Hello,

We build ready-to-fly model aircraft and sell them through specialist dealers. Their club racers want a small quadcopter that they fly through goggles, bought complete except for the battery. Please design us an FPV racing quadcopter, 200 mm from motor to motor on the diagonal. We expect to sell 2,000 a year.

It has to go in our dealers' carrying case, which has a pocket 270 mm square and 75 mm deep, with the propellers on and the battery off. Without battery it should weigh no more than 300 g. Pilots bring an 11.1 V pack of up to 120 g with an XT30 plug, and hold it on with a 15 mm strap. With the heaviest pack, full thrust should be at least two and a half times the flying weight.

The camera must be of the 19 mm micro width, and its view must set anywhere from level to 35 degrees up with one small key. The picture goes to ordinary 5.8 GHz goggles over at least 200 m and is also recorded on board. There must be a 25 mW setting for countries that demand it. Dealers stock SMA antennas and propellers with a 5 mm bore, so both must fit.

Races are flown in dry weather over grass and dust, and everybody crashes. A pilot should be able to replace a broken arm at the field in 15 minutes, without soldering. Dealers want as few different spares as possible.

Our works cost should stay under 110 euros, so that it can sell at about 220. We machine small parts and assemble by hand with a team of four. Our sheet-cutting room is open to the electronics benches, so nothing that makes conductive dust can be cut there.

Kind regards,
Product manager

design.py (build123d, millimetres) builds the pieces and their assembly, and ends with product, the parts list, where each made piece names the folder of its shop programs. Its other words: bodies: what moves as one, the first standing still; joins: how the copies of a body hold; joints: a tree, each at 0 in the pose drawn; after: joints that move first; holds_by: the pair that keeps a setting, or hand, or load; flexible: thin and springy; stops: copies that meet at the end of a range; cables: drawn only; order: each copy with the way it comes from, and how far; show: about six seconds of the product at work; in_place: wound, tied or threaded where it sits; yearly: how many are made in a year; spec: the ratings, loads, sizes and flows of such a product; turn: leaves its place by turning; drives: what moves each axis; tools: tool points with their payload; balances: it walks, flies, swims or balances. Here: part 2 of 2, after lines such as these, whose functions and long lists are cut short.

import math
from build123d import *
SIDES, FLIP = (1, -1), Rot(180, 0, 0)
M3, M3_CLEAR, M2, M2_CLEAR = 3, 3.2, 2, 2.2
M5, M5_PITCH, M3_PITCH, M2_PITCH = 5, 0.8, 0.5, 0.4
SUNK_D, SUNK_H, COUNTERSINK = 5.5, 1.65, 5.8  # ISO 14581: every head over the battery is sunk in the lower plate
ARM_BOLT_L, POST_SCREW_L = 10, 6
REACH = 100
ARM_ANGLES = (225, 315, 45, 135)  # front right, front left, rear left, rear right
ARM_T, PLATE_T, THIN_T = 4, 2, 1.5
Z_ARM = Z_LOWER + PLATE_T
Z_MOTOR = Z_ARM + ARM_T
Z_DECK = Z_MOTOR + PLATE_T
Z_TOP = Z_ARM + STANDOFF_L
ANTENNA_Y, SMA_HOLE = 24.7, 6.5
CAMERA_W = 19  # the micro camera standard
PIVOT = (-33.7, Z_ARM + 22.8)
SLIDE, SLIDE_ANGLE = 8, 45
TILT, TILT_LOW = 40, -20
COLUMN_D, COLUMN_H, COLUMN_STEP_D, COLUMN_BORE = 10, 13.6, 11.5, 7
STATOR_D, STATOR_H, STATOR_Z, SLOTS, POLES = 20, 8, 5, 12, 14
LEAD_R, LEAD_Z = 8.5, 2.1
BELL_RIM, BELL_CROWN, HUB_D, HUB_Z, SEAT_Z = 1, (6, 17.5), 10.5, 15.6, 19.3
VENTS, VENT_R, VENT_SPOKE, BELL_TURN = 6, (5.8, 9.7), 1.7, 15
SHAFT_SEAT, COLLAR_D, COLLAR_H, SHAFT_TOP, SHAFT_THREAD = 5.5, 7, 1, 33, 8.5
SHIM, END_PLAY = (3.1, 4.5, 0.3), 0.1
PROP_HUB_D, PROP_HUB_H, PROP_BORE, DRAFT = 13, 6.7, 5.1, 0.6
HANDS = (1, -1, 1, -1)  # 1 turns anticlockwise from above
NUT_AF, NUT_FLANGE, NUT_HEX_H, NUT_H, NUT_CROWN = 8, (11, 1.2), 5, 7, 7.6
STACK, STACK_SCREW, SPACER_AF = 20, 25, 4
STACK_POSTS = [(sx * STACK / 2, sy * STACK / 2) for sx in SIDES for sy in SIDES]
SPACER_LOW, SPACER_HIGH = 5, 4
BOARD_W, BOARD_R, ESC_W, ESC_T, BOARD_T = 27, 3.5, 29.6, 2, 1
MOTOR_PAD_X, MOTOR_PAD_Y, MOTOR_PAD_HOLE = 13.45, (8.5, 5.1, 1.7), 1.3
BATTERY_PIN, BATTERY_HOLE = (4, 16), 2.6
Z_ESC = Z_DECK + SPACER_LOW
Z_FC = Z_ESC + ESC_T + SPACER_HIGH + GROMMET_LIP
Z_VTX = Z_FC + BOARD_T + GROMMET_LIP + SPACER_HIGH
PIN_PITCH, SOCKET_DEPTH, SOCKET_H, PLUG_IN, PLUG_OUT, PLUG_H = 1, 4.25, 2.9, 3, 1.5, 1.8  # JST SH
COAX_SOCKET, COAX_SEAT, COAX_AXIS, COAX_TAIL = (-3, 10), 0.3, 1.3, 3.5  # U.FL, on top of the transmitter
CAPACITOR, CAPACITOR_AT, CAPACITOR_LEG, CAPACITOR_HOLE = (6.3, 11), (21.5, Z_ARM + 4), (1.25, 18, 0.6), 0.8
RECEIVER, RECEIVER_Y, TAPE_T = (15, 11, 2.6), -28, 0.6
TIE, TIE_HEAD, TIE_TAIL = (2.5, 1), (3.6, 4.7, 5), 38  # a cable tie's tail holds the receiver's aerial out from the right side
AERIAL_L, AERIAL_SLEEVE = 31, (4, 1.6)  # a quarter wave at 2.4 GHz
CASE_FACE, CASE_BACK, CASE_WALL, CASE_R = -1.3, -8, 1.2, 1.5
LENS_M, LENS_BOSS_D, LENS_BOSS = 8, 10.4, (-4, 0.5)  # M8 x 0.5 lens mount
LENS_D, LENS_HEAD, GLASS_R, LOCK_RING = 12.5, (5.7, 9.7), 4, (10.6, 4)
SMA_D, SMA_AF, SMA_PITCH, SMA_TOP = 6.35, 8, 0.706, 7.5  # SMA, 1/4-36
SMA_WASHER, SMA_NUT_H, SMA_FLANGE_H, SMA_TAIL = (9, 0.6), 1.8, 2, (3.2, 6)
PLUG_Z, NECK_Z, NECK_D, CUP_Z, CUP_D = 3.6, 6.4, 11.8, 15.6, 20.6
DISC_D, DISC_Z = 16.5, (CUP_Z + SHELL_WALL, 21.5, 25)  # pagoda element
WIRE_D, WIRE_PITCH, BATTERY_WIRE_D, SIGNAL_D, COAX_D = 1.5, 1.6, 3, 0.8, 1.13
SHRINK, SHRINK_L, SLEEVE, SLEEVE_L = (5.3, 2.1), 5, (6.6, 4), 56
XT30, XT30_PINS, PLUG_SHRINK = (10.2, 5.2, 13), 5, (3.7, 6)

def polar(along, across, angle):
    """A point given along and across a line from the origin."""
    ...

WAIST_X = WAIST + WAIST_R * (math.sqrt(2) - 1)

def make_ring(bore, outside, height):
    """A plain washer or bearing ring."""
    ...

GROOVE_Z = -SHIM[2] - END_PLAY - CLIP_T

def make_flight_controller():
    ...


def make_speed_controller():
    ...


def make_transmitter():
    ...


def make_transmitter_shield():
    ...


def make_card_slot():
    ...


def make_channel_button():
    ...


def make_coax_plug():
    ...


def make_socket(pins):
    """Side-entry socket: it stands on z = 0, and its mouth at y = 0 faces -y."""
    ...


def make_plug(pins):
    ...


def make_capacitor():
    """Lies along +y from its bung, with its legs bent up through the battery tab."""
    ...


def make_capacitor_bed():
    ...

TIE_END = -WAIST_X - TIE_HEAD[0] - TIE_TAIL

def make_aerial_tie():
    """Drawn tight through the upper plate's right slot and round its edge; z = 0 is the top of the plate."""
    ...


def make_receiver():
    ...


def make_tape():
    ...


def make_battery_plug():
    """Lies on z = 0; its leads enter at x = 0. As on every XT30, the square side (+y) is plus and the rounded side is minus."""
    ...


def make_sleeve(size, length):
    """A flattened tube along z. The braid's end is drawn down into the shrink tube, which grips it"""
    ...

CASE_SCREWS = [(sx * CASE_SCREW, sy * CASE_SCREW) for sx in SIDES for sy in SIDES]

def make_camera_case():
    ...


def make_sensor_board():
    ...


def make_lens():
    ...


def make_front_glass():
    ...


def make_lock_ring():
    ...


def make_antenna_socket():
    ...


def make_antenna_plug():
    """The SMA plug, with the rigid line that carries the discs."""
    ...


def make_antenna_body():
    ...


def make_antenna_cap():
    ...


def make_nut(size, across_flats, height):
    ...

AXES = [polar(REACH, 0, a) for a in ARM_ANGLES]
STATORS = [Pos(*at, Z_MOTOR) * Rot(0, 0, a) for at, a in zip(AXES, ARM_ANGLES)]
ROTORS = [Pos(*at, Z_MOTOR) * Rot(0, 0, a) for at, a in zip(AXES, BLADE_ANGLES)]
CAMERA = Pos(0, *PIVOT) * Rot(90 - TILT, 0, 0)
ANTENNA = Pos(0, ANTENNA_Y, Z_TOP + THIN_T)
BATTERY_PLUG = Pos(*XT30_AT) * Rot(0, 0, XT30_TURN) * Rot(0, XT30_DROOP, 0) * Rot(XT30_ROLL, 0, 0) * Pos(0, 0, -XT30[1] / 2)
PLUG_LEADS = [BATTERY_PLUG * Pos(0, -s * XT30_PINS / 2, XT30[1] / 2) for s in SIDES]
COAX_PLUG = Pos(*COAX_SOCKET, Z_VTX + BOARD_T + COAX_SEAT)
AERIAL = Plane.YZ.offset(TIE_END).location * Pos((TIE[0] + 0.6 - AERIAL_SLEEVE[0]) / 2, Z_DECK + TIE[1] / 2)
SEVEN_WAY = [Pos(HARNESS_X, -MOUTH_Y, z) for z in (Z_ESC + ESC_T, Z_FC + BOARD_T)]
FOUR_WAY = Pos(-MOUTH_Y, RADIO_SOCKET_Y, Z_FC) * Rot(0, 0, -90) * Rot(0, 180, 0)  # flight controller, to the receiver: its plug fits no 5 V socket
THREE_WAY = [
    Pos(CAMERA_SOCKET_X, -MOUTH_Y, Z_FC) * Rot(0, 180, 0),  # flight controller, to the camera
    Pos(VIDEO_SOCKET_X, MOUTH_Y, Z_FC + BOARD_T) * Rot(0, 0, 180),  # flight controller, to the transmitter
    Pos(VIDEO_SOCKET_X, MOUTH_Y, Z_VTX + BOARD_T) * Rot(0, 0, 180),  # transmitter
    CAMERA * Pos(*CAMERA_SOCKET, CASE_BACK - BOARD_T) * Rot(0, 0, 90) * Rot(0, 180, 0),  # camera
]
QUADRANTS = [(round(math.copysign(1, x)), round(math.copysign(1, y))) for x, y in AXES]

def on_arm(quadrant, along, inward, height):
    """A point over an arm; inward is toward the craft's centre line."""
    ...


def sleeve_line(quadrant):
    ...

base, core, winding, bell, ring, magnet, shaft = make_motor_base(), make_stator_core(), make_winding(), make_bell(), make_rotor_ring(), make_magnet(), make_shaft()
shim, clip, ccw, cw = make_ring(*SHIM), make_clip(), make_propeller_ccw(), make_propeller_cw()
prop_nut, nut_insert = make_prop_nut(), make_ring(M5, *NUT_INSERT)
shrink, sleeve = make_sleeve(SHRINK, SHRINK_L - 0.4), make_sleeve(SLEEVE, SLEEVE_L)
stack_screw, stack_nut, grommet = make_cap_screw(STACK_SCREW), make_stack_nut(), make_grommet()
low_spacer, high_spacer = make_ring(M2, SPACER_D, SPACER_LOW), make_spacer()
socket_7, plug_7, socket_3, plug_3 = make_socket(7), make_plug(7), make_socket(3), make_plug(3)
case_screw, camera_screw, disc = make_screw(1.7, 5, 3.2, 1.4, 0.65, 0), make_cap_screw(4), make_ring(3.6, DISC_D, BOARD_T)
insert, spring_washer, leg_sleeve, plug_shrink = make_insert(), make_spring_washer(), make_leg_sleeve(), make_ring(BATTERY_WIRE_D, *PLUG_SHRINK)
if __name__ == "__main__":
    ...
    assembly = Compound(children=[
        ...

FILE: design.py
        *[place * Rot(0, 0, BELL_TURN + k * 360 / POLES) * Pos(0, 0, STATOR_Z) * magnet for place in ROTORS for k in range(POLES)],  # Magnet
        *[place * Pos(0, 0, -SHIM[2]) * shim for place in ROTORS],  # Shaft washer
        *[place * Pos(0, 0, GROOVE_Z) * clip for place in STATORS],  # Shaft clip
        *[place * Pos(0, 0, SEAT_Z) * ccw for place in ROTORS[::2]],  # Propeller CCW
        *[place * Pos(0, 0, SEAT_Z) * cw for place in ROTORS[1::2]],  # Propeller CW
        *[place * Pos(0, 0, SEAT_Z + PROP_HUB_H) * prop_nut for place in ROTORS],  # Propeller nut
        *[place * Pos(0, 0, SEAT_Z + PROP_HUB_H + NUT_HEX_H) * nut_insert for place in ROTORS],  # Nut insert
        *[sleeve_line(q) * shrink for q in QUADRANTS],  # Shrink tube
        *[sleeve_line(q) * Pos(0, 0, SHRINK_L) * sleeve for q in QUADRANTS],  # Wire sleeve
        *[Pos(*at, Z_MOTOR) * FLIP * stack_screw for at in STACK_POSTS],  # Stack screw
        *[Pos(*at, Z_DECK) * low_spacer for at in STACK_POSTS],  # Long spacer
        *[Pos(*at, z) * high_spacer for z in (Z_ESC + ESC_T, Z_VTX - SPACER_HIGH) for at in STACK_POSTS],  # Short spacer
        *[Pos(*at, Z_FC) * grommet for at in STACK_POSTS],  # Grommet
        *[Pos(*at, Z_VTX + BOARD_T) * stack_nut for at in STACK_POSTS],  # Stack nut
        Pos(0, 0, Z_ESC) * make_speed_controller(),  # Speed controller-1
        Pos(0, *CAPACITOR_AT) * make_capacitor(),  # Capacitor-1
        *[Pos(s * CAPACITOR_LEG[0], *CAPACITOR_AT) * leg_sleeve for s in SIDES],  # Leg sleeve
        Pos(0, CAPACITOR_AT[0], Z_ARM) * make_capacitor_bed(),  # Capacitor bed-1
        Pos(0, 0, Z_FC) * make_flight_controller(),  # Flight controller-1
        Pos(0, 0, Z_VTX) * make_transmitter(),  # Video transmitter-1
        Pos(0.5, -1.5, Z_VTX + BOARD_T) * make_transmitter_shield(),  # Transmitter shield-1
        Pos(7 - BOARD_W / 2, 0, Z_VTX) * make_card_slot(),  # Card slot-1
        Pos(BOARD_W / 2 - 1.3, 4, Z_VTX + BOARD_T) * make_channel_button(),  # Channel button-1
        COAX_PLUG * make_coax_plug(),  # Coax plug-1
        *[place * socket_7 for place in SEVEN_WAY],  # Seven-way socket
        *[place * plug_7 for place in SEVEN_WAY],  # Seven-way plug
        FOUR_WAY * make_socket(4),  # Four-way socket-1
        FOUR_WAY * make_plug(4),  # Four-way plug-1
        *[place * socket_3 for place in THREE_WAY],  # Three-way socket
        *[place * plug_3 for place in THREE_WAY],  # Three-way plug
        Pos(0, RECEIVER_Y, Z_ARM) * make_tape(),  # Receiver tape-1
        Pos(0, RECEIVER_Y, Z_ARM + TAPE_T) * make_receiver(),  # Receiver-1
        Pos(0, 0, Z_DECK) * make_aerial_tie(),  # Aerial tie-1
        AERIAL * make_sleeve(AERIAL_SLEEVE, AERIAL_L),  # Aerial sleeve-1
        BATTERY_PLUG * make_battery_plug(),  # Battery plug-1
        *[place * Rot(0, -90, 0) * plug_shrink for place in PLUG_LEADS],  # Plug shrink tube
        CAMERA * make_camera_case(),  # Camera case-1
        CAMERA * make_sensor_board(),  # Sensor board-1
        CAMERA * make_lens(),  # Lens-1
        CAMERA * make_front_glass(),  # Front glass-1
        CAMERA * Pos(0, 0, LENS_BOSS[1]) * make_lock_ring(),  # Lens lock ring-1
        *[CAMERA * Pos(*at, CASE_BACK - BOARD_T) * FLIP * case_screw for at in CASE_SCREWS],  # Case screw
        *[CAMERA * Rot(0, s * 90, 0) * Pos(0, 0, CAMERA_W / 2) * insert for s in SIDES],  # Camera insert
        *[CAMERA * Rot(0, s * 90, 0) * Pos(0, 0, CAMERA_W / 2 + THIN_T) * camera_screw for s in SIDES],  # Camera screw
        ANTENNA * make_antenna_socket(),  # Antenna socket-1
        ANTENNA * make_ring(SMA_HOLE, *SMA_WASHER),  # Antenna washer-1
        ANTENNA * Pos(0, 0, SMA_WASHER[1]) * make_nut(SMA_D, SMA_AF, SMA_NUT_H),  # Antenna nut-1
        ANTENNA * make_antenna_plug(),  # Antenna plug-1
        *[ANTENNA * Pos(0, 0, z) * disc for z in DISC_Z],  # Antenna disc
        ANTENNA * make_antenna_body(),  # Antenna body-1
        ANTENNA * make_antenna_cap(),  # Antenna cap-1
    ])


def copies(name, *numbers):
    return [f"{name}-{n}" for n in numbers]


def share(name, motor, each=1):
    """The copies of a piece that belong to one of the four motors."""
    return copies(name, *range((motor - 1) * each + 1, motor * each + 1))


def thread(male, d, pitch, start, end, at=(0, 0)):
    return {"male": male, "d": d, "pitch": pitch, "from": [*at, start], "to": [*at, end]}


def lead(diameter, colour, *points):
    """A wire through (point, direction) on the frame, or (point, direction, body)."""
    return {"d": diameter, "finish": f"{colour} plastic", "through": [[p[2] if len(p) > 2 else "frame", list(p[0]), list(p[1])] for p in points]}


def motor_wire(quadrant, k):
    """From the winding through the sleeve, round the stack's post and up to a pad; k = 0 lies nearest the post."""
    (sx, sy), step = quadrant, (k - 1) * WIRE_PITCH
    line, aside = Plane(sleeve_line(quadrant)), on_arm(quadrant, 0, step, 0) - on_arm(quadrant, 0, 0, 0)
    mirrored = lambda x, y, z: (sx * x, sy * y, z)
    return lead(WIRE_D, "black",
                (on_arm(quadrant, REACH - LEAD_R, step, LEAD_Z), mirrored(-1, -1, 0)),
                *[(line.origin + aside + line.z_dir * run, line.z_dir) for run in (0, SHRINK_L / 2, SHRINK_L + SLEEVE_L / 2, SHRINK_L + SLEEVE_L)],
                (mirrored(6.4 - 1.1 * k, 15.3 + 1.2 * k, Z_DECK + 1), mirrored(-0.7, -0.7, 0)),
                (mirrored(4.7 - WIRE_PITCH * k, 11.4, Z_DECK + 1.3), mirrored(0, -1, 0.1)),
                (mirrored(9.8, 6.4 - 1.7 * k, Z_ESC - 2.2), mirrored(1, 0, 0.25)),
                (mirrored(MOTOR_PAD_X, MOTOR_PAD_Y[k], Z_ESC - WIRE_D / 2), mirrored(1, (1.1, 0.2, -0.6)[k], 0.45)))


def battery_wire(k, colour):
    side, end, z = SIDES[k], Plane(PLUG_LEADS[k]), Z_ESC - BATTERY_WIRE_D / 2
    sleeve = end.origin - end.x_dir * PLUG_SHRINK[1]
    return lead(BATTERY_WIRE_D, colour, ((side * BATTERY_PIN[0], BATTERY_PIN[1], z), REAR), ((1 + 3.1 * side, 30, z + 0.5 + 0.5 * side), (0.2, 1, 0.2)),
                (sleeve + Vector(-11.6, -3.8, 1.4), (1, 0.5, 0.5)), (sleeve, end.x_dir), (end.origin, end.x_dir))


def pin(place, pins, k, way):
    """Where wire k leaves (way 1) or enters (way -1) a plug."""
    plane = Plane(place * Pos((k - (pins - 1) / 2) * PIN_PITCH, -PLUG_OUT, SOCKET_H / 2))
    return plane.origin, plane.y_dir * -way


def hairpin(first, second, pins, k, colour):
    """A wire between two plugs that lie one above the other."""
    (a, out), (b, back) = pin(first, pins, k, 1), pin(second, pins, k, -1)
    return lead(SIGNAL_D, colour, (a, out), ((a + b) / 2 + out * ((b - a).length / 2 + 0.3), (0, 0, 1)), (b, back))


def camera_wire(k, colour):
    """A loop behind the camera gives it slack to slide and tilt, and to be plugged in."""
    (start, out), step = pin(THREE_WAY[3], 3, k, 1), (k - 1) * PIN_PITCH
    return lead(SIGNAL_D, colour, (start, out, "camera"), ((9.5, -22.8 + 0.5 * step, Z_FC + 0.3 - 0.9 * step), (1, 0.2, -0.2)), ((12.3 - 0.5 * step, -21 + 0.9 * step, Z_FC - 3), BELOW),
                ((8.5, -21.5 + step, Z_ESC + 0.5), (-1, -0.2, -0.1)), ((3.5, -22.5 + step, Z_ESC + 0.5), (-1, 0, 0.1)),
                ((0.3, -22.5 + step, Z_ESC + 3), (0, 0.2, 1)), ((3.3 - 0.7 * step, -19.6 + 0.7 * step, Z_FC - 1.7), (1, 1, 0.1)), pin(THREE_WAY[0], 3, k, -1))


def receiver_wire(k, colour):
    """Up from the nose, and along the right side of the stack."""
    (end, way), step = pin(FOUR_WAY, 4, k, -1), (k - 1) * PIN_PITCH
    return lead(SIGNAL_D, colour, ((-3.5 - step, RECEIVER_BACK, Z_RECEIVER), (0, 1, 0.5)), ((-3.5 - step, -20.7, Z_DECK), ABOVE), ((-4 - step, -20.7, Z_ESC), (-0.2, 0, 1)),
                ((-10, -19 - step, end.Z - 0.5), (-1, 0.4, 0.2)), ((-17.8 - step, -8, end.Z), REAR), ((-17.8 - step, end.Y - 3.5 - step, end.Z), REAR), (end, way))


def aerial():
    z, beside, side = Z_DECK + TIE[1] / 2, -(TIE[0] + SIGNAL_D) / 2, (-1, 0, 0)
    return lead(SIGNAL_D, "grey", ((0, RECEIVER_BACK, Z_RECEIVER), REAR), ((0, -20.1, Z_MOTOR + 0.3), ABOVE), ((0, -17.7, z + 0.2), REAR), ((0, -6.5, z), REAR),
                ((-3.5, -3, z), side), ((-WAIST_X - TIE_HEAD[0], -3, z), side), ((TIE_END + AERIAL_L, beside, z), side), ((TIE_END, beside, z), side))


def pigtail():
    """About 50 long, so that its plug is pressed home while the top plate still lies beside the frame."""
    end = Plane(COAX_PLUG * Pos(0, COAX_TAIL, COAX_AXIS)).origin
    return lead(COAX_D, "black", ((0, ANTENNA_Y, Z_TOP - SMA_TAIL[1]), BELOW), ((0, ANTENNA_Y - 0.5, Z_FC), BELOW), ((-4.5, 23, Z_ESC + 3), (-1, 0, 0)),
                ((-10, 23, Z_ESC + 3.5), (-1, 0, 0.2)), ((-15, 23, Z_FC + 2), ABOVE), ((-9, 21.5, end.Z - 0.5), (1, -0.3, 0.2)), ((end.X, end.Y + 2.5, end.Z), FRONT), (end, FRONT))


RECEIVER_BACK, Z_RECEIVER = RECEIVER_Y + RECEIVER[1] / 2, Z_ARM + TAPE_T + RECEIVER[2] / 2
MOTORS = (1, 2, 3, 4)
ROTOR_NAMES = ("front right rotor", "front left rotor", "rear left rotor", "rear right rotor")
PROPELLERS = ("Propeller CCW-1", "Propeller CW-1", "Propeller CCW-2", "Propeller CW-2")
ABOVE, BELOW, FRONT, REAR = [0, 0, 1], [0, 0, -1], [0, -1, 0], [0, 1, 0]
VIEW = Plane(CAMERA).z_dir
KV, VOLTS, LASTING_A, PEAK_A = 2300, 11.1, 12, 18
TORQUE_PER_A = 60 / (2 * math.pi * KV)


def put(names, way=None, travel=20):
    return {"put": [names] if isinstance(names, str) else names, **({"from": list(way), "travel": travel} if way else {})}


def motor_steps(m):
    """One motor, built aside and screwed to its arm. Once its magnets have set, each rotor is balanced with epoxy putty inside the ring.
    A collet holds the base by its rim. A tube through the column backs the upper bearing's inner ring while the shaft goes in;
    the lower bearing follows under a punch that bears on both its rings, with the shaft's end backed, so no force passes through the balls."""
    bearings = [[f"Bearing outer ring-{n}", f"Bearing inner ring-{n}"] for n in (2 * m - 1, 2 * m)]
    return [
        {"group": f"rotor {m}", "steps": [put(f"Shaft-{m}"), put(f"Bell-{m}", ABOVE), put(f"Rotor ring-{m}", BELOW), put(share("Magnet", m, POLES), BELOW)]},
        {"group": f"motor {m}", "steps": [put(f"Motor base-{m}"), put(bearings[1], ABOVE, 6),
                                          put([f"Stator core-{m}", f"Winding-{m}"], ABOVE), put(f"@rotor {m}", ABOVE), put(bearings[0], BELOW, 6),
                                          put(f"Shaft washer-{m}", BELOW, 4), put(f"Shaft clip-{m}", [*polar(-1, 0, ARM_ANGLES[m - 1]), 0], 16)]},
        {"group": f"arm {m}", "steps": [put(f"Arm-{m}"), put(f"@motor {m}", ABOVE, 8),
                                        put(share("Spring washer", m, 4), BELOW, 4), put(share("Motor screw", m, 4), BELOW, 10)]},
    ]


CARBON = {"material": "phenolic laminate", "finish": "#1c1c1e plastic"}
RED = {"material": "aluminium 7075-T6", "finish": "#c81e28 anodised"}
BLACK_STEEL = {"material": "steel", "finish": "blackened steel"}
MAGENTA = {"material": "PC", "finish": "#d8148c plastic"}
STATOR = "wound stator 2008 for a brushless motor, 12 slots, 2300 KV, 11.1 V 18 A"
BEARING = "ball bearing MR83ZZ 3 x 8 x 3"
LOCK_NUT = "flanged nylon-insert lock nut M5, aluminium"
TRANSMITTER = "video transmitter 5.8 GHz 25/200 mW with recorder, 5 V 2 W"
LENS = "camera lens 2.1 mm, M8 x 0.5"
ELEMENT = "pagoda antenna element 5.8 GHz RHCP on an SMA plug"

product = {
    "name": "200 mm FPV racing quadcopter",
    "yearly": 2000,
    "pieces": {
        "Lower plate": {"folder": "lower_plate", **CARBON},
        "Upper plate": {"folder": "upper_plate", **CARBON},
        "Top plate": {"folder": "top_plate", **CARBON},
        "Side plate": {"folder": "side_plate", **CARBON},
        "Arm": {"folder": "arm", **CARBON},
        "Standoff": {"folder": "standoff", "material": "aluminium 6061-T6", "finish": "#8c786e anodised"},
        "Battery pad": {"folder": "battery_pad", "material": "rubber EPDM", "finish": "black rubber"},
        "Motor base": {"folder": "motor_base", **RED},
        "Bell": {"folder": "bell", **RED},
        "Rotor ring": {"folder": "rotor_ring", "material": "mild steel S235", "finish": "blackened steel"},
        "Shaft": {"folder": "shaft", "material": "stainless steel 420", "finish": "stainless steel", "threads": [thread(True, M5, M5_PITCH, SHAFT_TOP - SHAFT_THREAD, SHAFT_TOP)]},
        "Propeller CCW": {"folder": "propeller_ccw", **MAGENTA},
        "Propeller CW": {"folder": "propeller_cw", **MAGENTA},
        "Speed controller": {"folder": "speed_controller", "material": "FR4", "finish": "black plastic"},
        "Flight controller": {"folder": "flight_controller", "material": "FR4", "finish": "black plastic"},
        "Camera case": {"folder": "camera_case", "material": "ABS", "finish": "#c83237 plastic", "threads": [thread(False, LENS_M, 0.5, *LENS_BOSS)]},
        "Antenna body": {"folder": "antenna_body", "material": "ABS", "finish": "black plastic"},
        "Antenna cap": {"folder": "antenna_cap", "material": "ABS", "finish": "black plastic"},
        "Press nut": {"bought": "CLINCH M3", "finish": "zinc steel"},
        "Arm bolt": {"bought": "countersunk hexalobular screw M3 x 10, ISO 14581", **BLACK_STEEL, "threads": [thread(True, M3, M3_PITCH, -SUNK_H, -ARM_BOLT_L)]},
        "Lower standoff screw": {"bought": "countersunk hexalobular screw M3 x 6, ISO 14581", **BLACK_STEEL, "threads": [thread(True, M3, M3_PITCH, -SUNK_H, -POST_SCREW_L)]},
        "Standoff screw": {"bought": "ISO7380 M3x6", "finish": "stainless steel"},
        "Motor screw": {"bought": "ISO7380 M3x8", "finish": "blackened steel"},
        "Spring washer": {"bought": "spring lock washer M3, DIN 127 B, 3.1 x 6.2 x 0.8", "material": "steel", "finish": "blackened steel", "grams": 0.11},
        "Stack screw": {"bought": "socket cap screw M2 x 25, threaded up to the head", **BLACK_STEEL, "threads": [thread(True, M2, M2_PITCH, 0, -STACK_SCREW)]},
        "Stack nut": {"bought": "ISO10511 M2", "finish": "blackened steel"},
        "Camera insert": {"bought": "INSERT M2x3"},
        "Camera screw": {"bought": "ISO4762 M2x4", "finish": "blackened steel"},
        "Case screw": {"bought": "TAPPING 1.7x5"},
        "Shaft clip": {"bought": "DIN6799 2.3", "flexible": True},
        "Shaft washer": {"bought": "shim washer 3.1 x 4.5 x 0.3, brass", "material": "brass", "finish": "brass"},
        "Stator core": {"bought": STATOR, "material": "electrical steel", "finish": "#46b4a0 paint", "grams": 8},
        "Winding": {"bought": STATOR, "material": "copper", "finish": "copper", "grams": 3.6},
        "Magnet": {"bought": "neodymium arc magnet N50H, 8 x 4 x 1.2", "material": "neodymium", "finish": "nickel", "grams": 0.28},
        "Bearing outer ring": {"bought": BEARING, "material": "bearing steel", "finish": "steel", "grams": 0.45},
        "Bearing inner ring": {"bought": BEARING, "material": "bearing steel", "finish": "steel", "grams": 0.15},
        "Propeller nut": {"bought": LOCK_NUT, "material": "aluminium", "finish": RED["finish"], "grams": 0.7, "threads": [thread(False, M5, M5_PITCH, 0, NUT_HEX_H)]},
        "Nut insert": {"bought": LOCK_NUT, "material": "nylon", "finish": "white plastic", "grams": 0.02},
        "Shrink tube": {"bought": "heat-shrink tube 6 mm", "material": "polyolefin", "finish": "black rubber", "grams": 0.03},
        "Wire sleeve": {"bought": "braided polyester sleeving 6 mm", "material": "fabric", "finish": "black fabric", "grams": 0.3},
        "Long spacer": {"bought": "round spacer M2 x 5, 3.5 across, tapped through, nylon", "material": "nylon", "finish": "black plastic", "grams": 0.04, "threads": [thread(False, M2, M2_PITCH, 0, SPACER_LOW)]},
        "Short spacer": {"bought": "hexagon spacer M2 x 4, tapped through, nylon", "material": "nylon", "finish": "black plastic", "grams": 0.05, "threads": [thread(False, M2, M2_PITCH, 0, SPACER_HIGH)]},
        "Grommet": {"bought": "silicone damping grommet M2, for a 3 mm hole in a 1 mm board", "material": "silicone", "finish": "black rubber", "grams": 0.04},
        "Capacitor": {"bought": "electrolytic capacitor 220 uF 25 V, low ESR", "material": "aluminium", "finish": "black plastic", "grams": 0.6},
        "Leg sleeve": {"bought": "insulating sleeving 0.6 x 1.2, silicone", "material": "silicone", "finish": "black rubber", "grams": 0.01},
        "Capacitor bed": {"bought": "epoxy staking resin for electronic parts", "material": "epoxy resin", "finish": "black plastic", "grams": 0.1},
        "Video transmitter": {"bought": TRANSMITTER, "material": "FR4", "finish": "#24508c plastic", "grams": 3.6},
        "Transmitter shield": {"bought": TRANSMITTER, "material": "nickel silver", "finish": "nickel", "grams": 1.2},
        "Card slot": {"bought": TRANSMITTER, "material": "stainless steel", "finish": "stainless steel", "grams": 0.5},
        "Channel button": {"bought": TRANSMITTER, "material": "nylon", "finish": "white plastic", "grams": 0.05},
        "Coax plug": {"bought": "U.FL coaxial plug", "material": "brass", "finish": "gold", "grams": 0.05},
        "Seven-way socket": {"bought": "JST SH socket, 7 ways, side entry", "material": "nylon", "finish": "#e8e0d0 plastic", "grams": 0.12},
        "Seven-way plug": {"bought": "JST SH plug, 7 ways", "material": "nylon", "finish": "white plastic", "grams": 0.06},
        "Four-way socket": {"bought": "JST SH socket, 4 ways, side entry", "material": "nylon", "finish": "#e8e0d0 plastic", "grams": 0.08},
        "Four-way plug": {"bought": "JST SH plug, 4 ways", "material": "nylon", "finish": "white plastic", "grams": 0.04},
        "Three-way socket": {"bought": "JST SH socket, 3 ways, side entry", "material": "nylon", "finish": "#e8e0d0 plastic", "grams": 0.07},
        "Three-way plug": {"bought": "JST SH plug, 3 ways", "material": "nylon", "finish": "white plastic", "grams": 0.03},
        "Receiver": {"bought": "radio receiver 2.4 GHz, serial output, 5 V 0.2 W", "material": "FR4", "finish": "black plastic", "grams": 1.2},
        "Receiver tape": {"bought": "double-sided foam tape", "material": "foam", "finish": "grey foam", "grams": 0.03},
        "Aerial tie": {"bought": "cable tie 2.5 x 100, nylon", "material": "nylon", "finish": "black plastic", "grams": 0.2},
        "Aerial sleeve": {"bought": "heat-shrink tube 3 mm", "material": "polyolefin", "finish": "black rubber", "grams": 0.08},
        "Plug shrink tube": {"bought": "heat-shrink tube 5 mm", "material": "polyolefin", "finish": "black rubber", "grams": 0.03},
        "Battery plug": {"bought": "XT30 plug, 30 A, for a three-cell battery 11.1 V", "material": "nylon", "finish": "#f0b428 plastic", "grams": 1},
        "Sensor board": {"bought": "CCD camera module 800 lines, 5 V 0.6 W", "material": "FR4", "finish": "black plastic", "grams": 2},
        "Lens": {"bought": LENS, "material": "aluminium", "finish": "black anodised", "grams": 1.8, "threads": [thread(True, LENS_M, 0.5, LENS_BOSS[0] + 0.3, LENS_HEAD[0] - 0.6)]},
        "Front glass": {"bought": LENS, "material": "glass", "finish": "#20182a plastic", "grams": 0.1},
        "Lens lock ring": {"bought": "lens lock ring M8 x 0.5", "material": "aluminium", "finish": "black anodised", "grams": 0.35, "threads": [thread(False, LENS_M, 0.5, 0, LOCK_RING[1])]},
        "Antenna socket": {"bought": "SMA bulkhead socket for 1.13 coaxial cable", "material": "brass", "finish": "gold", "grams": 2.6, "threads": [thread(True, SMA_D, SMA_PITCH, -THIN_T, SMA_TOP)]},
        "Antenna washer": {"bought": "SMA lock washer", "material": "brass", "finish": "gold", "grams": 0.15},
        "Antenna nut": {"bought": "SMA panel nut 1/4-36", "material": "brass", "finish": "gold", "grams": 0.4, "threads": [thread(False, SMA_D, SMA_PITCH, 0, SMA_NUT_H)]},
        "Antenna plug": {"bought": ELEMENT, "material": "brass", "finish": "blackened steel", "grams": 3, "threads": [thread(False, SMA_D, SMA_PITCH, PLUG_Z, SMA_TOP)]},
        "Antenna disc": {"bought": ELEMENT, "material": "FR4", "finish": "copper", "grams": 0.4},
    },
    "bodies": {
        "frame": ["Lower plate-1"],
        **{name: [*[f"{piece}-{m}" for piece in ("Shaft", "Bell", "Rotor ring", "Shaft washer", "Shaft clip", "Propeller nut", "Nut insert")],
                  PROPELLERS[m - 1], *share("Magnet", m, POLES), *share("Bearing inner ring", m, 2)] for m, name in zip(MOTORS, ROTOR_NAMES)},
        "camera": ["Camera case-1", "Sensor board-1", "Lens-1", "Front glass-1", "Lens lock ring-1", "Three-way socket-4", "Three-way plug-4",
                   *copies("Case screw", 1, 2, 3, 4), *copies("Camera insert", 1, 2), *copies("Camera screw", 1, 2)],
    },
    "joins": [
        *[[nut, "Upper plate-1", "press"] for nut in copies("Press nut", *range(1, 9))],  # their serrated shanks bite into the plate
        *[join for m in MOTORS for join in [
            [f"Stator core-{m}", f"Motor base-{m}", "glue"], [f"Bell-{m}", f"Shaft-{m}", "press"], [f"Shaft clip-{m}", f"Shaft-{m}", "snap"],
            [f"Rotor ring-{m}", f"Bell-{m}", "press"],  # and bonded with retaining compound
            *[[ring, f"Motor base-{m}", "press"] for ring in share("Bearing outer ring", m, 2)],
            *[[ring, f"Shaft-{m}", "press"] for ring in share("Bearing inner ring", m, 2)],  # a push fit: the rotor draws out by hand
            *[[magnet, f"Rotor ring-{m}", "glue"] for magnet in share("Magnet", m, POLES)]]],
        ["Battery pad-1", "Lower plate-1", "glue"], ["Receiver tape-1", "Lower plate-1", "glue"], ["Receiver-1", "Receiver tape-1", "glue"],
        ["Capacitor bed-1", "Lower plate-1", "glue"], ["Capacitor-1", "Capacitor bed-1", "glue"], ["Aerial tie-1", "Upper plate-1", "tie"],
        ["Capacitor-1", "Speed controller-1", "solder"], ["Seven-way socket-1", "Speed controller-1", "solder"],
        *[[socket, "Flight controller-1", "solder"] for socket in ["Seven-way socket-2", "Four-way socket-1", *copies("Three-way socket", 1, 2)]],
        ["Three-way socket-3", "Video transmitter-1", "solder"], ["Three-way socket-4", "Sensor board-1", "solder"],
        *[[f"Seven-way plug-{n}", f"Seven-way socket-{n}", "press"] for n in (1, 2)],
        *[[f"Three-way plug-{n}", f"Three-way socket-{n}", "press"] for n in range(1, 5)], ["Four-way plug-1", "Four-way socket-1", "press"],
        ["Coax plug-1", "Video transmitter-1", "press"],  # it snaps over a bead on its socket
        *[[insert, "Camera case-1", "press"] for insert in copies("Camera insert", 1, 2)],  # knurled, and melted in hot
        ["Antenna body-1", "Antenna plug-1", "glue"], ["Antenna cap-1", "Antenna body-1", "glue"],
    ],
    "joints": [
        *[{"name": name, "type": "hinge", "on": "frame", "moves": name, "at": [*at, Z_MOTOR + COLUMN_H / 2], "axis": [0, 0, hand]}
          for name, at, hand in zip(ROTOR_NAMES, AXES, HANDS)],
        {"name": "camera", "type": "turn-slide", "on": "frame", "moves": "camera", "at": [0, *PIVOT], "axis": [0, *polar(1, 0, 180 + SLIDE_ANGLE)], "about": [1, 0, 0],
         "range": {"slide": [0, SLIDE], "turn": [0, TILT - TILT_LOW]}, "after": {"camera.slide": SLIDE}, "holds_by": ["Camera screw-1", "Side plate-1"]},
    ],
    "stops": [{"joint": "camera.slide", "at": at, "between": ["Camera screw-1", "Side plate-1"]} for at in (0, SLIDE)],
    "drives": [{"joint": name, "by": [f"Stator core-{m}", f"Rotor ring-{m}"], "rated": round(LASTING_A * TORQUE_PER_A, 3), "peak": round(PEAK_A * TORQUE_PER_A, 3),
                "speed": KV * VOLTS * 6, "brake": False} for m, name in zip(MOTORS, ROTOR_NAMES)],
    "tools": [{"on": "Lower plate-1", "at": [0, 0, 0], "payload_kg": 0.12}],  # the battery
    "balances": True,

    # Battery rail: three cells, 11.1 V (12.6 V full), from the XT30 plug by two 16 AWG leads to the speed controller, whose shunt measures the pack's current.
    # The flight controller takes the throttle back to keep it within the plug's rating: 30 A in a burst, 15 A as a minute's mean. A hover takes 6.5 A.
    # Motors: 10 A each at full throttle, for 20,500 rpm and 3.3 N; one may take 18 A while it speeds up. All four together get 7.5 A each, for 2.7 N: three times the flying weight.
    # Each has one channel of the speed controller and three thin-walled 20 AWG wires; it is timed from its back voltage, braked by its bridge, and beeps to find a lost craft.
    # Flight controller: battery rail, 0.35 A, four throttle signals and the current signal, by the seven-wire harness. Its gyroscope and accelerometer are on the board.
    # 5 V rail, 1 A, from the flight controller's converter: camera 0.12 A, transmitter and recorder 0.4 A, three wires each.
    # 4.5 V rail, 0.19 A, through a diode from the 5 V rail or from USB: receiver 0.04 A, by four wires (supply, commands, telemetry), and the flight controller's regulator. USB feeds nothing else.
    # 3.3 V rails, 0.15 A each: a regulator on either board, for its chips.
    # Video runs from the camera through the flight controller's on-screen display, which shows volts, amperes and the low-battery warning, to the transmitter.
    # Stopping: there is no button, switch or fuse; the drives are cut by disarming, by loss of the radio signal, or by pulling the XT30 plug.
    "cables": [
        *[motor_wire(q, k) for q in QUADRANTS for k in range(3)],
        battery_wire(0, "black"), battery_wire(1, "red"),
        *[hairpin(*SEVEN_WAY, 7, k, colour) for k, colour in enumerate(("red", "black", "white", "white", "white", "white", "yellow"))],
        *[hairpin(*THREE_WAY[1:3], 3, k, colour) for k, colour in enumerate(("red", "black", "yellow"))],
        *[camera_wire(k, colour) for k, colour in enumerate(("red", "black", "yellow"))],
        *[receiver_wire(k, colour) for k, colour in enumerate(("red", "black", "white", "yellow"))],
        pigtail(), aerial(),
    ],
    "order": [
        *[step for m in MOTORS for step in motor_steps(m)],
        {"group": "deck", "steps": [put("Upper plate-1"), put(copies("Press nut", *range(1, 9)), ABOVE, 5), put(copies("Long spacer", 1, 2, 3, 4), ABOVE, 5),
                                    put(copies("Stack screw", 1, 2, 3, 4), BELOW, 27), {"put": ["Aerial tie-1"], "in_place": "tied"}]},
        {"group": "capacitor", "steps": [put("Capacitor-1"), {"put": copies("Leg sleeve", 1, 2), "in_place": "threaded"}]},
        {"group": "speed controller", "steps": [put("Speed controller-1"), put("Seven-way socket-1", ABOVE, 5), put("@capacitor", BELOW, 5)]},
        {"group": "flight controller", "steps": [put("Flight controller-1"), put(["Seven-way socket-2", "Three-way socket-2"], ABOVE, 5), put(["Three-way socket-1", "Four-way socket-1"], BELOW, 5),
                                                 put(copies("Grommet", 1, 2, 3, 4), ABOVE, 5)]},
        {"group": "transmitter", "steps": [put(["Video transmitter-1", "Transmitter shield-1", "Card slot-1", "Channel button-1"]), put("Three-way socket-3", ABOVE, 5)]},
        {"group": "camera", "steps": [put("Camera case-1"), put("Camera insert-1", [1, 0, 0], 5), put("Camera insert-2", [-1, 0, 0], 5),
                                      put("Sensor board-1", -VIEW, 5), put("Three-way socket-4", -VIEW, 5), put(copies("Case screw", 1, 2, 3, 4), -VIEW, 8),
                                      put("Lens lock ring-1", VIEW, 8), put(["Lens-1", "Front glass-1"], VIEW, 12), put("Three-way plug-4", [1, 0, 0], 12)]},
        {"group": "nose", "steps": [put("@camera"), put("Side plate-1", [1, 0, 0], 5), put("Camera screw-1", [1, 0, 0], 6), put("Side plate-2", [-1, 0, 0], 5), put("Camera screw-2", [-1, 0, 0], 6)]},
        {"group": "lid", "steps": [put("Top plate-1"), put("Antenna socket-1", BELOW, 12), put("Antenna washer-1", ABOVE, 10), put("Antenna nut-1", ABOVE, 10)]},
        {"group": "antenna", "steps": [put("Antenna body-1"), put(["Antenna plug-1", *copies("Antenna disc", 1, 2, 3)], ABOVE, 22), put("Antenna cap-1", ABOVE, 8)]},
        put("Lower plate-1"), put([f"@arm {m}" for m in MOTORS], ABOVE, 10), put("@deck", ABOVE, 10), put(copies("Arm bolt", *range(1, 9)), BELOW, 12),
        put(copies("Lower standoff screw", 1, 2, 3, 4), BELOW, 8), put(copies("Standoff", 1, 2, 3, 4), ABOVE, 12),
        put("Receiver tape-1", ABOVE, 35), put("Receiver-1", ABOVE, 35), put("Aerial sleeve-1", [-1, 0, 0], AERIAL_L + 2),
        {"put": copies("Shrink tube", *MOTORS), "in_place": "threaded"}, {"put": copies("Wire sleeve", *MOTORS), "in_place": "threaded"},
        put("@speed controller", ABOVE, 30), {"put": ["Capacitor bed-1"], "in_place": "poured"}, put(copies("Short spacer", 1, 2, 3, 4), ABOVE),
        put("Battery plug-1", REAR), {"put": copies("Plug shrink tube", 1, 2), "in_place": "threaded"},
        put("@flight controller", ABOVE), put(copies("Short spacer", 5, 6, 7, 8), ABOVE), put("@transmitter", ABOVE), put(copies("Stack nut", 1, 2, 3, 4), ABOVE, 8),
        put(copies("Seven-way plug", 1, 2), FRONT, 6), put("Four-way plug-1", [-1, 0, 0], 6), put(copies("Three-way plug", 2, 3), REAR, 6),
        put("@nose", ABOVE, 35), {"put": ["Three-way plug-1"], "path": [[0, -5, 0], [25, 0, 0]]}, put("Coax plug-1", ABOVE, 5),
        put("@lid", ABOVE, 12), put(copies("Standoff screw", 1, 2, 3, 4), ABOVE, 8), put("@antenna", ABOVE, 8),
        put("Battery pad-1", BELOW, 5), put(list(PROPELLERS), ABOVE, 16),
        *[put([f"Propeller nut-{m}", f"Nut insert-{m}"], ABOVE, 10) for m in MOTORS],
    ],
    "show": [
        {"move": {"camera.slide": SLIDE}, "seconds": 0.5},
        {"move": {"camera.turn": TILT - TILT_LOW}, "seconds": 0.6},
        {"move": {"camera.turn": 0}, "seconds": 0.6},
        {"move": {"camera.slide": 0}, "seconds": 0.4},
        {"move": {name: 360 for name in ROTOR_NAMES}, "seconds": 1},
        {"move": {name: 3600 for name in ROTOR_NAMES}, "seconds": 3, "steady": True},
    ],
    "spec": {"grams": 245, "volts": VOLTS, "size": [None, None, 65]},
}
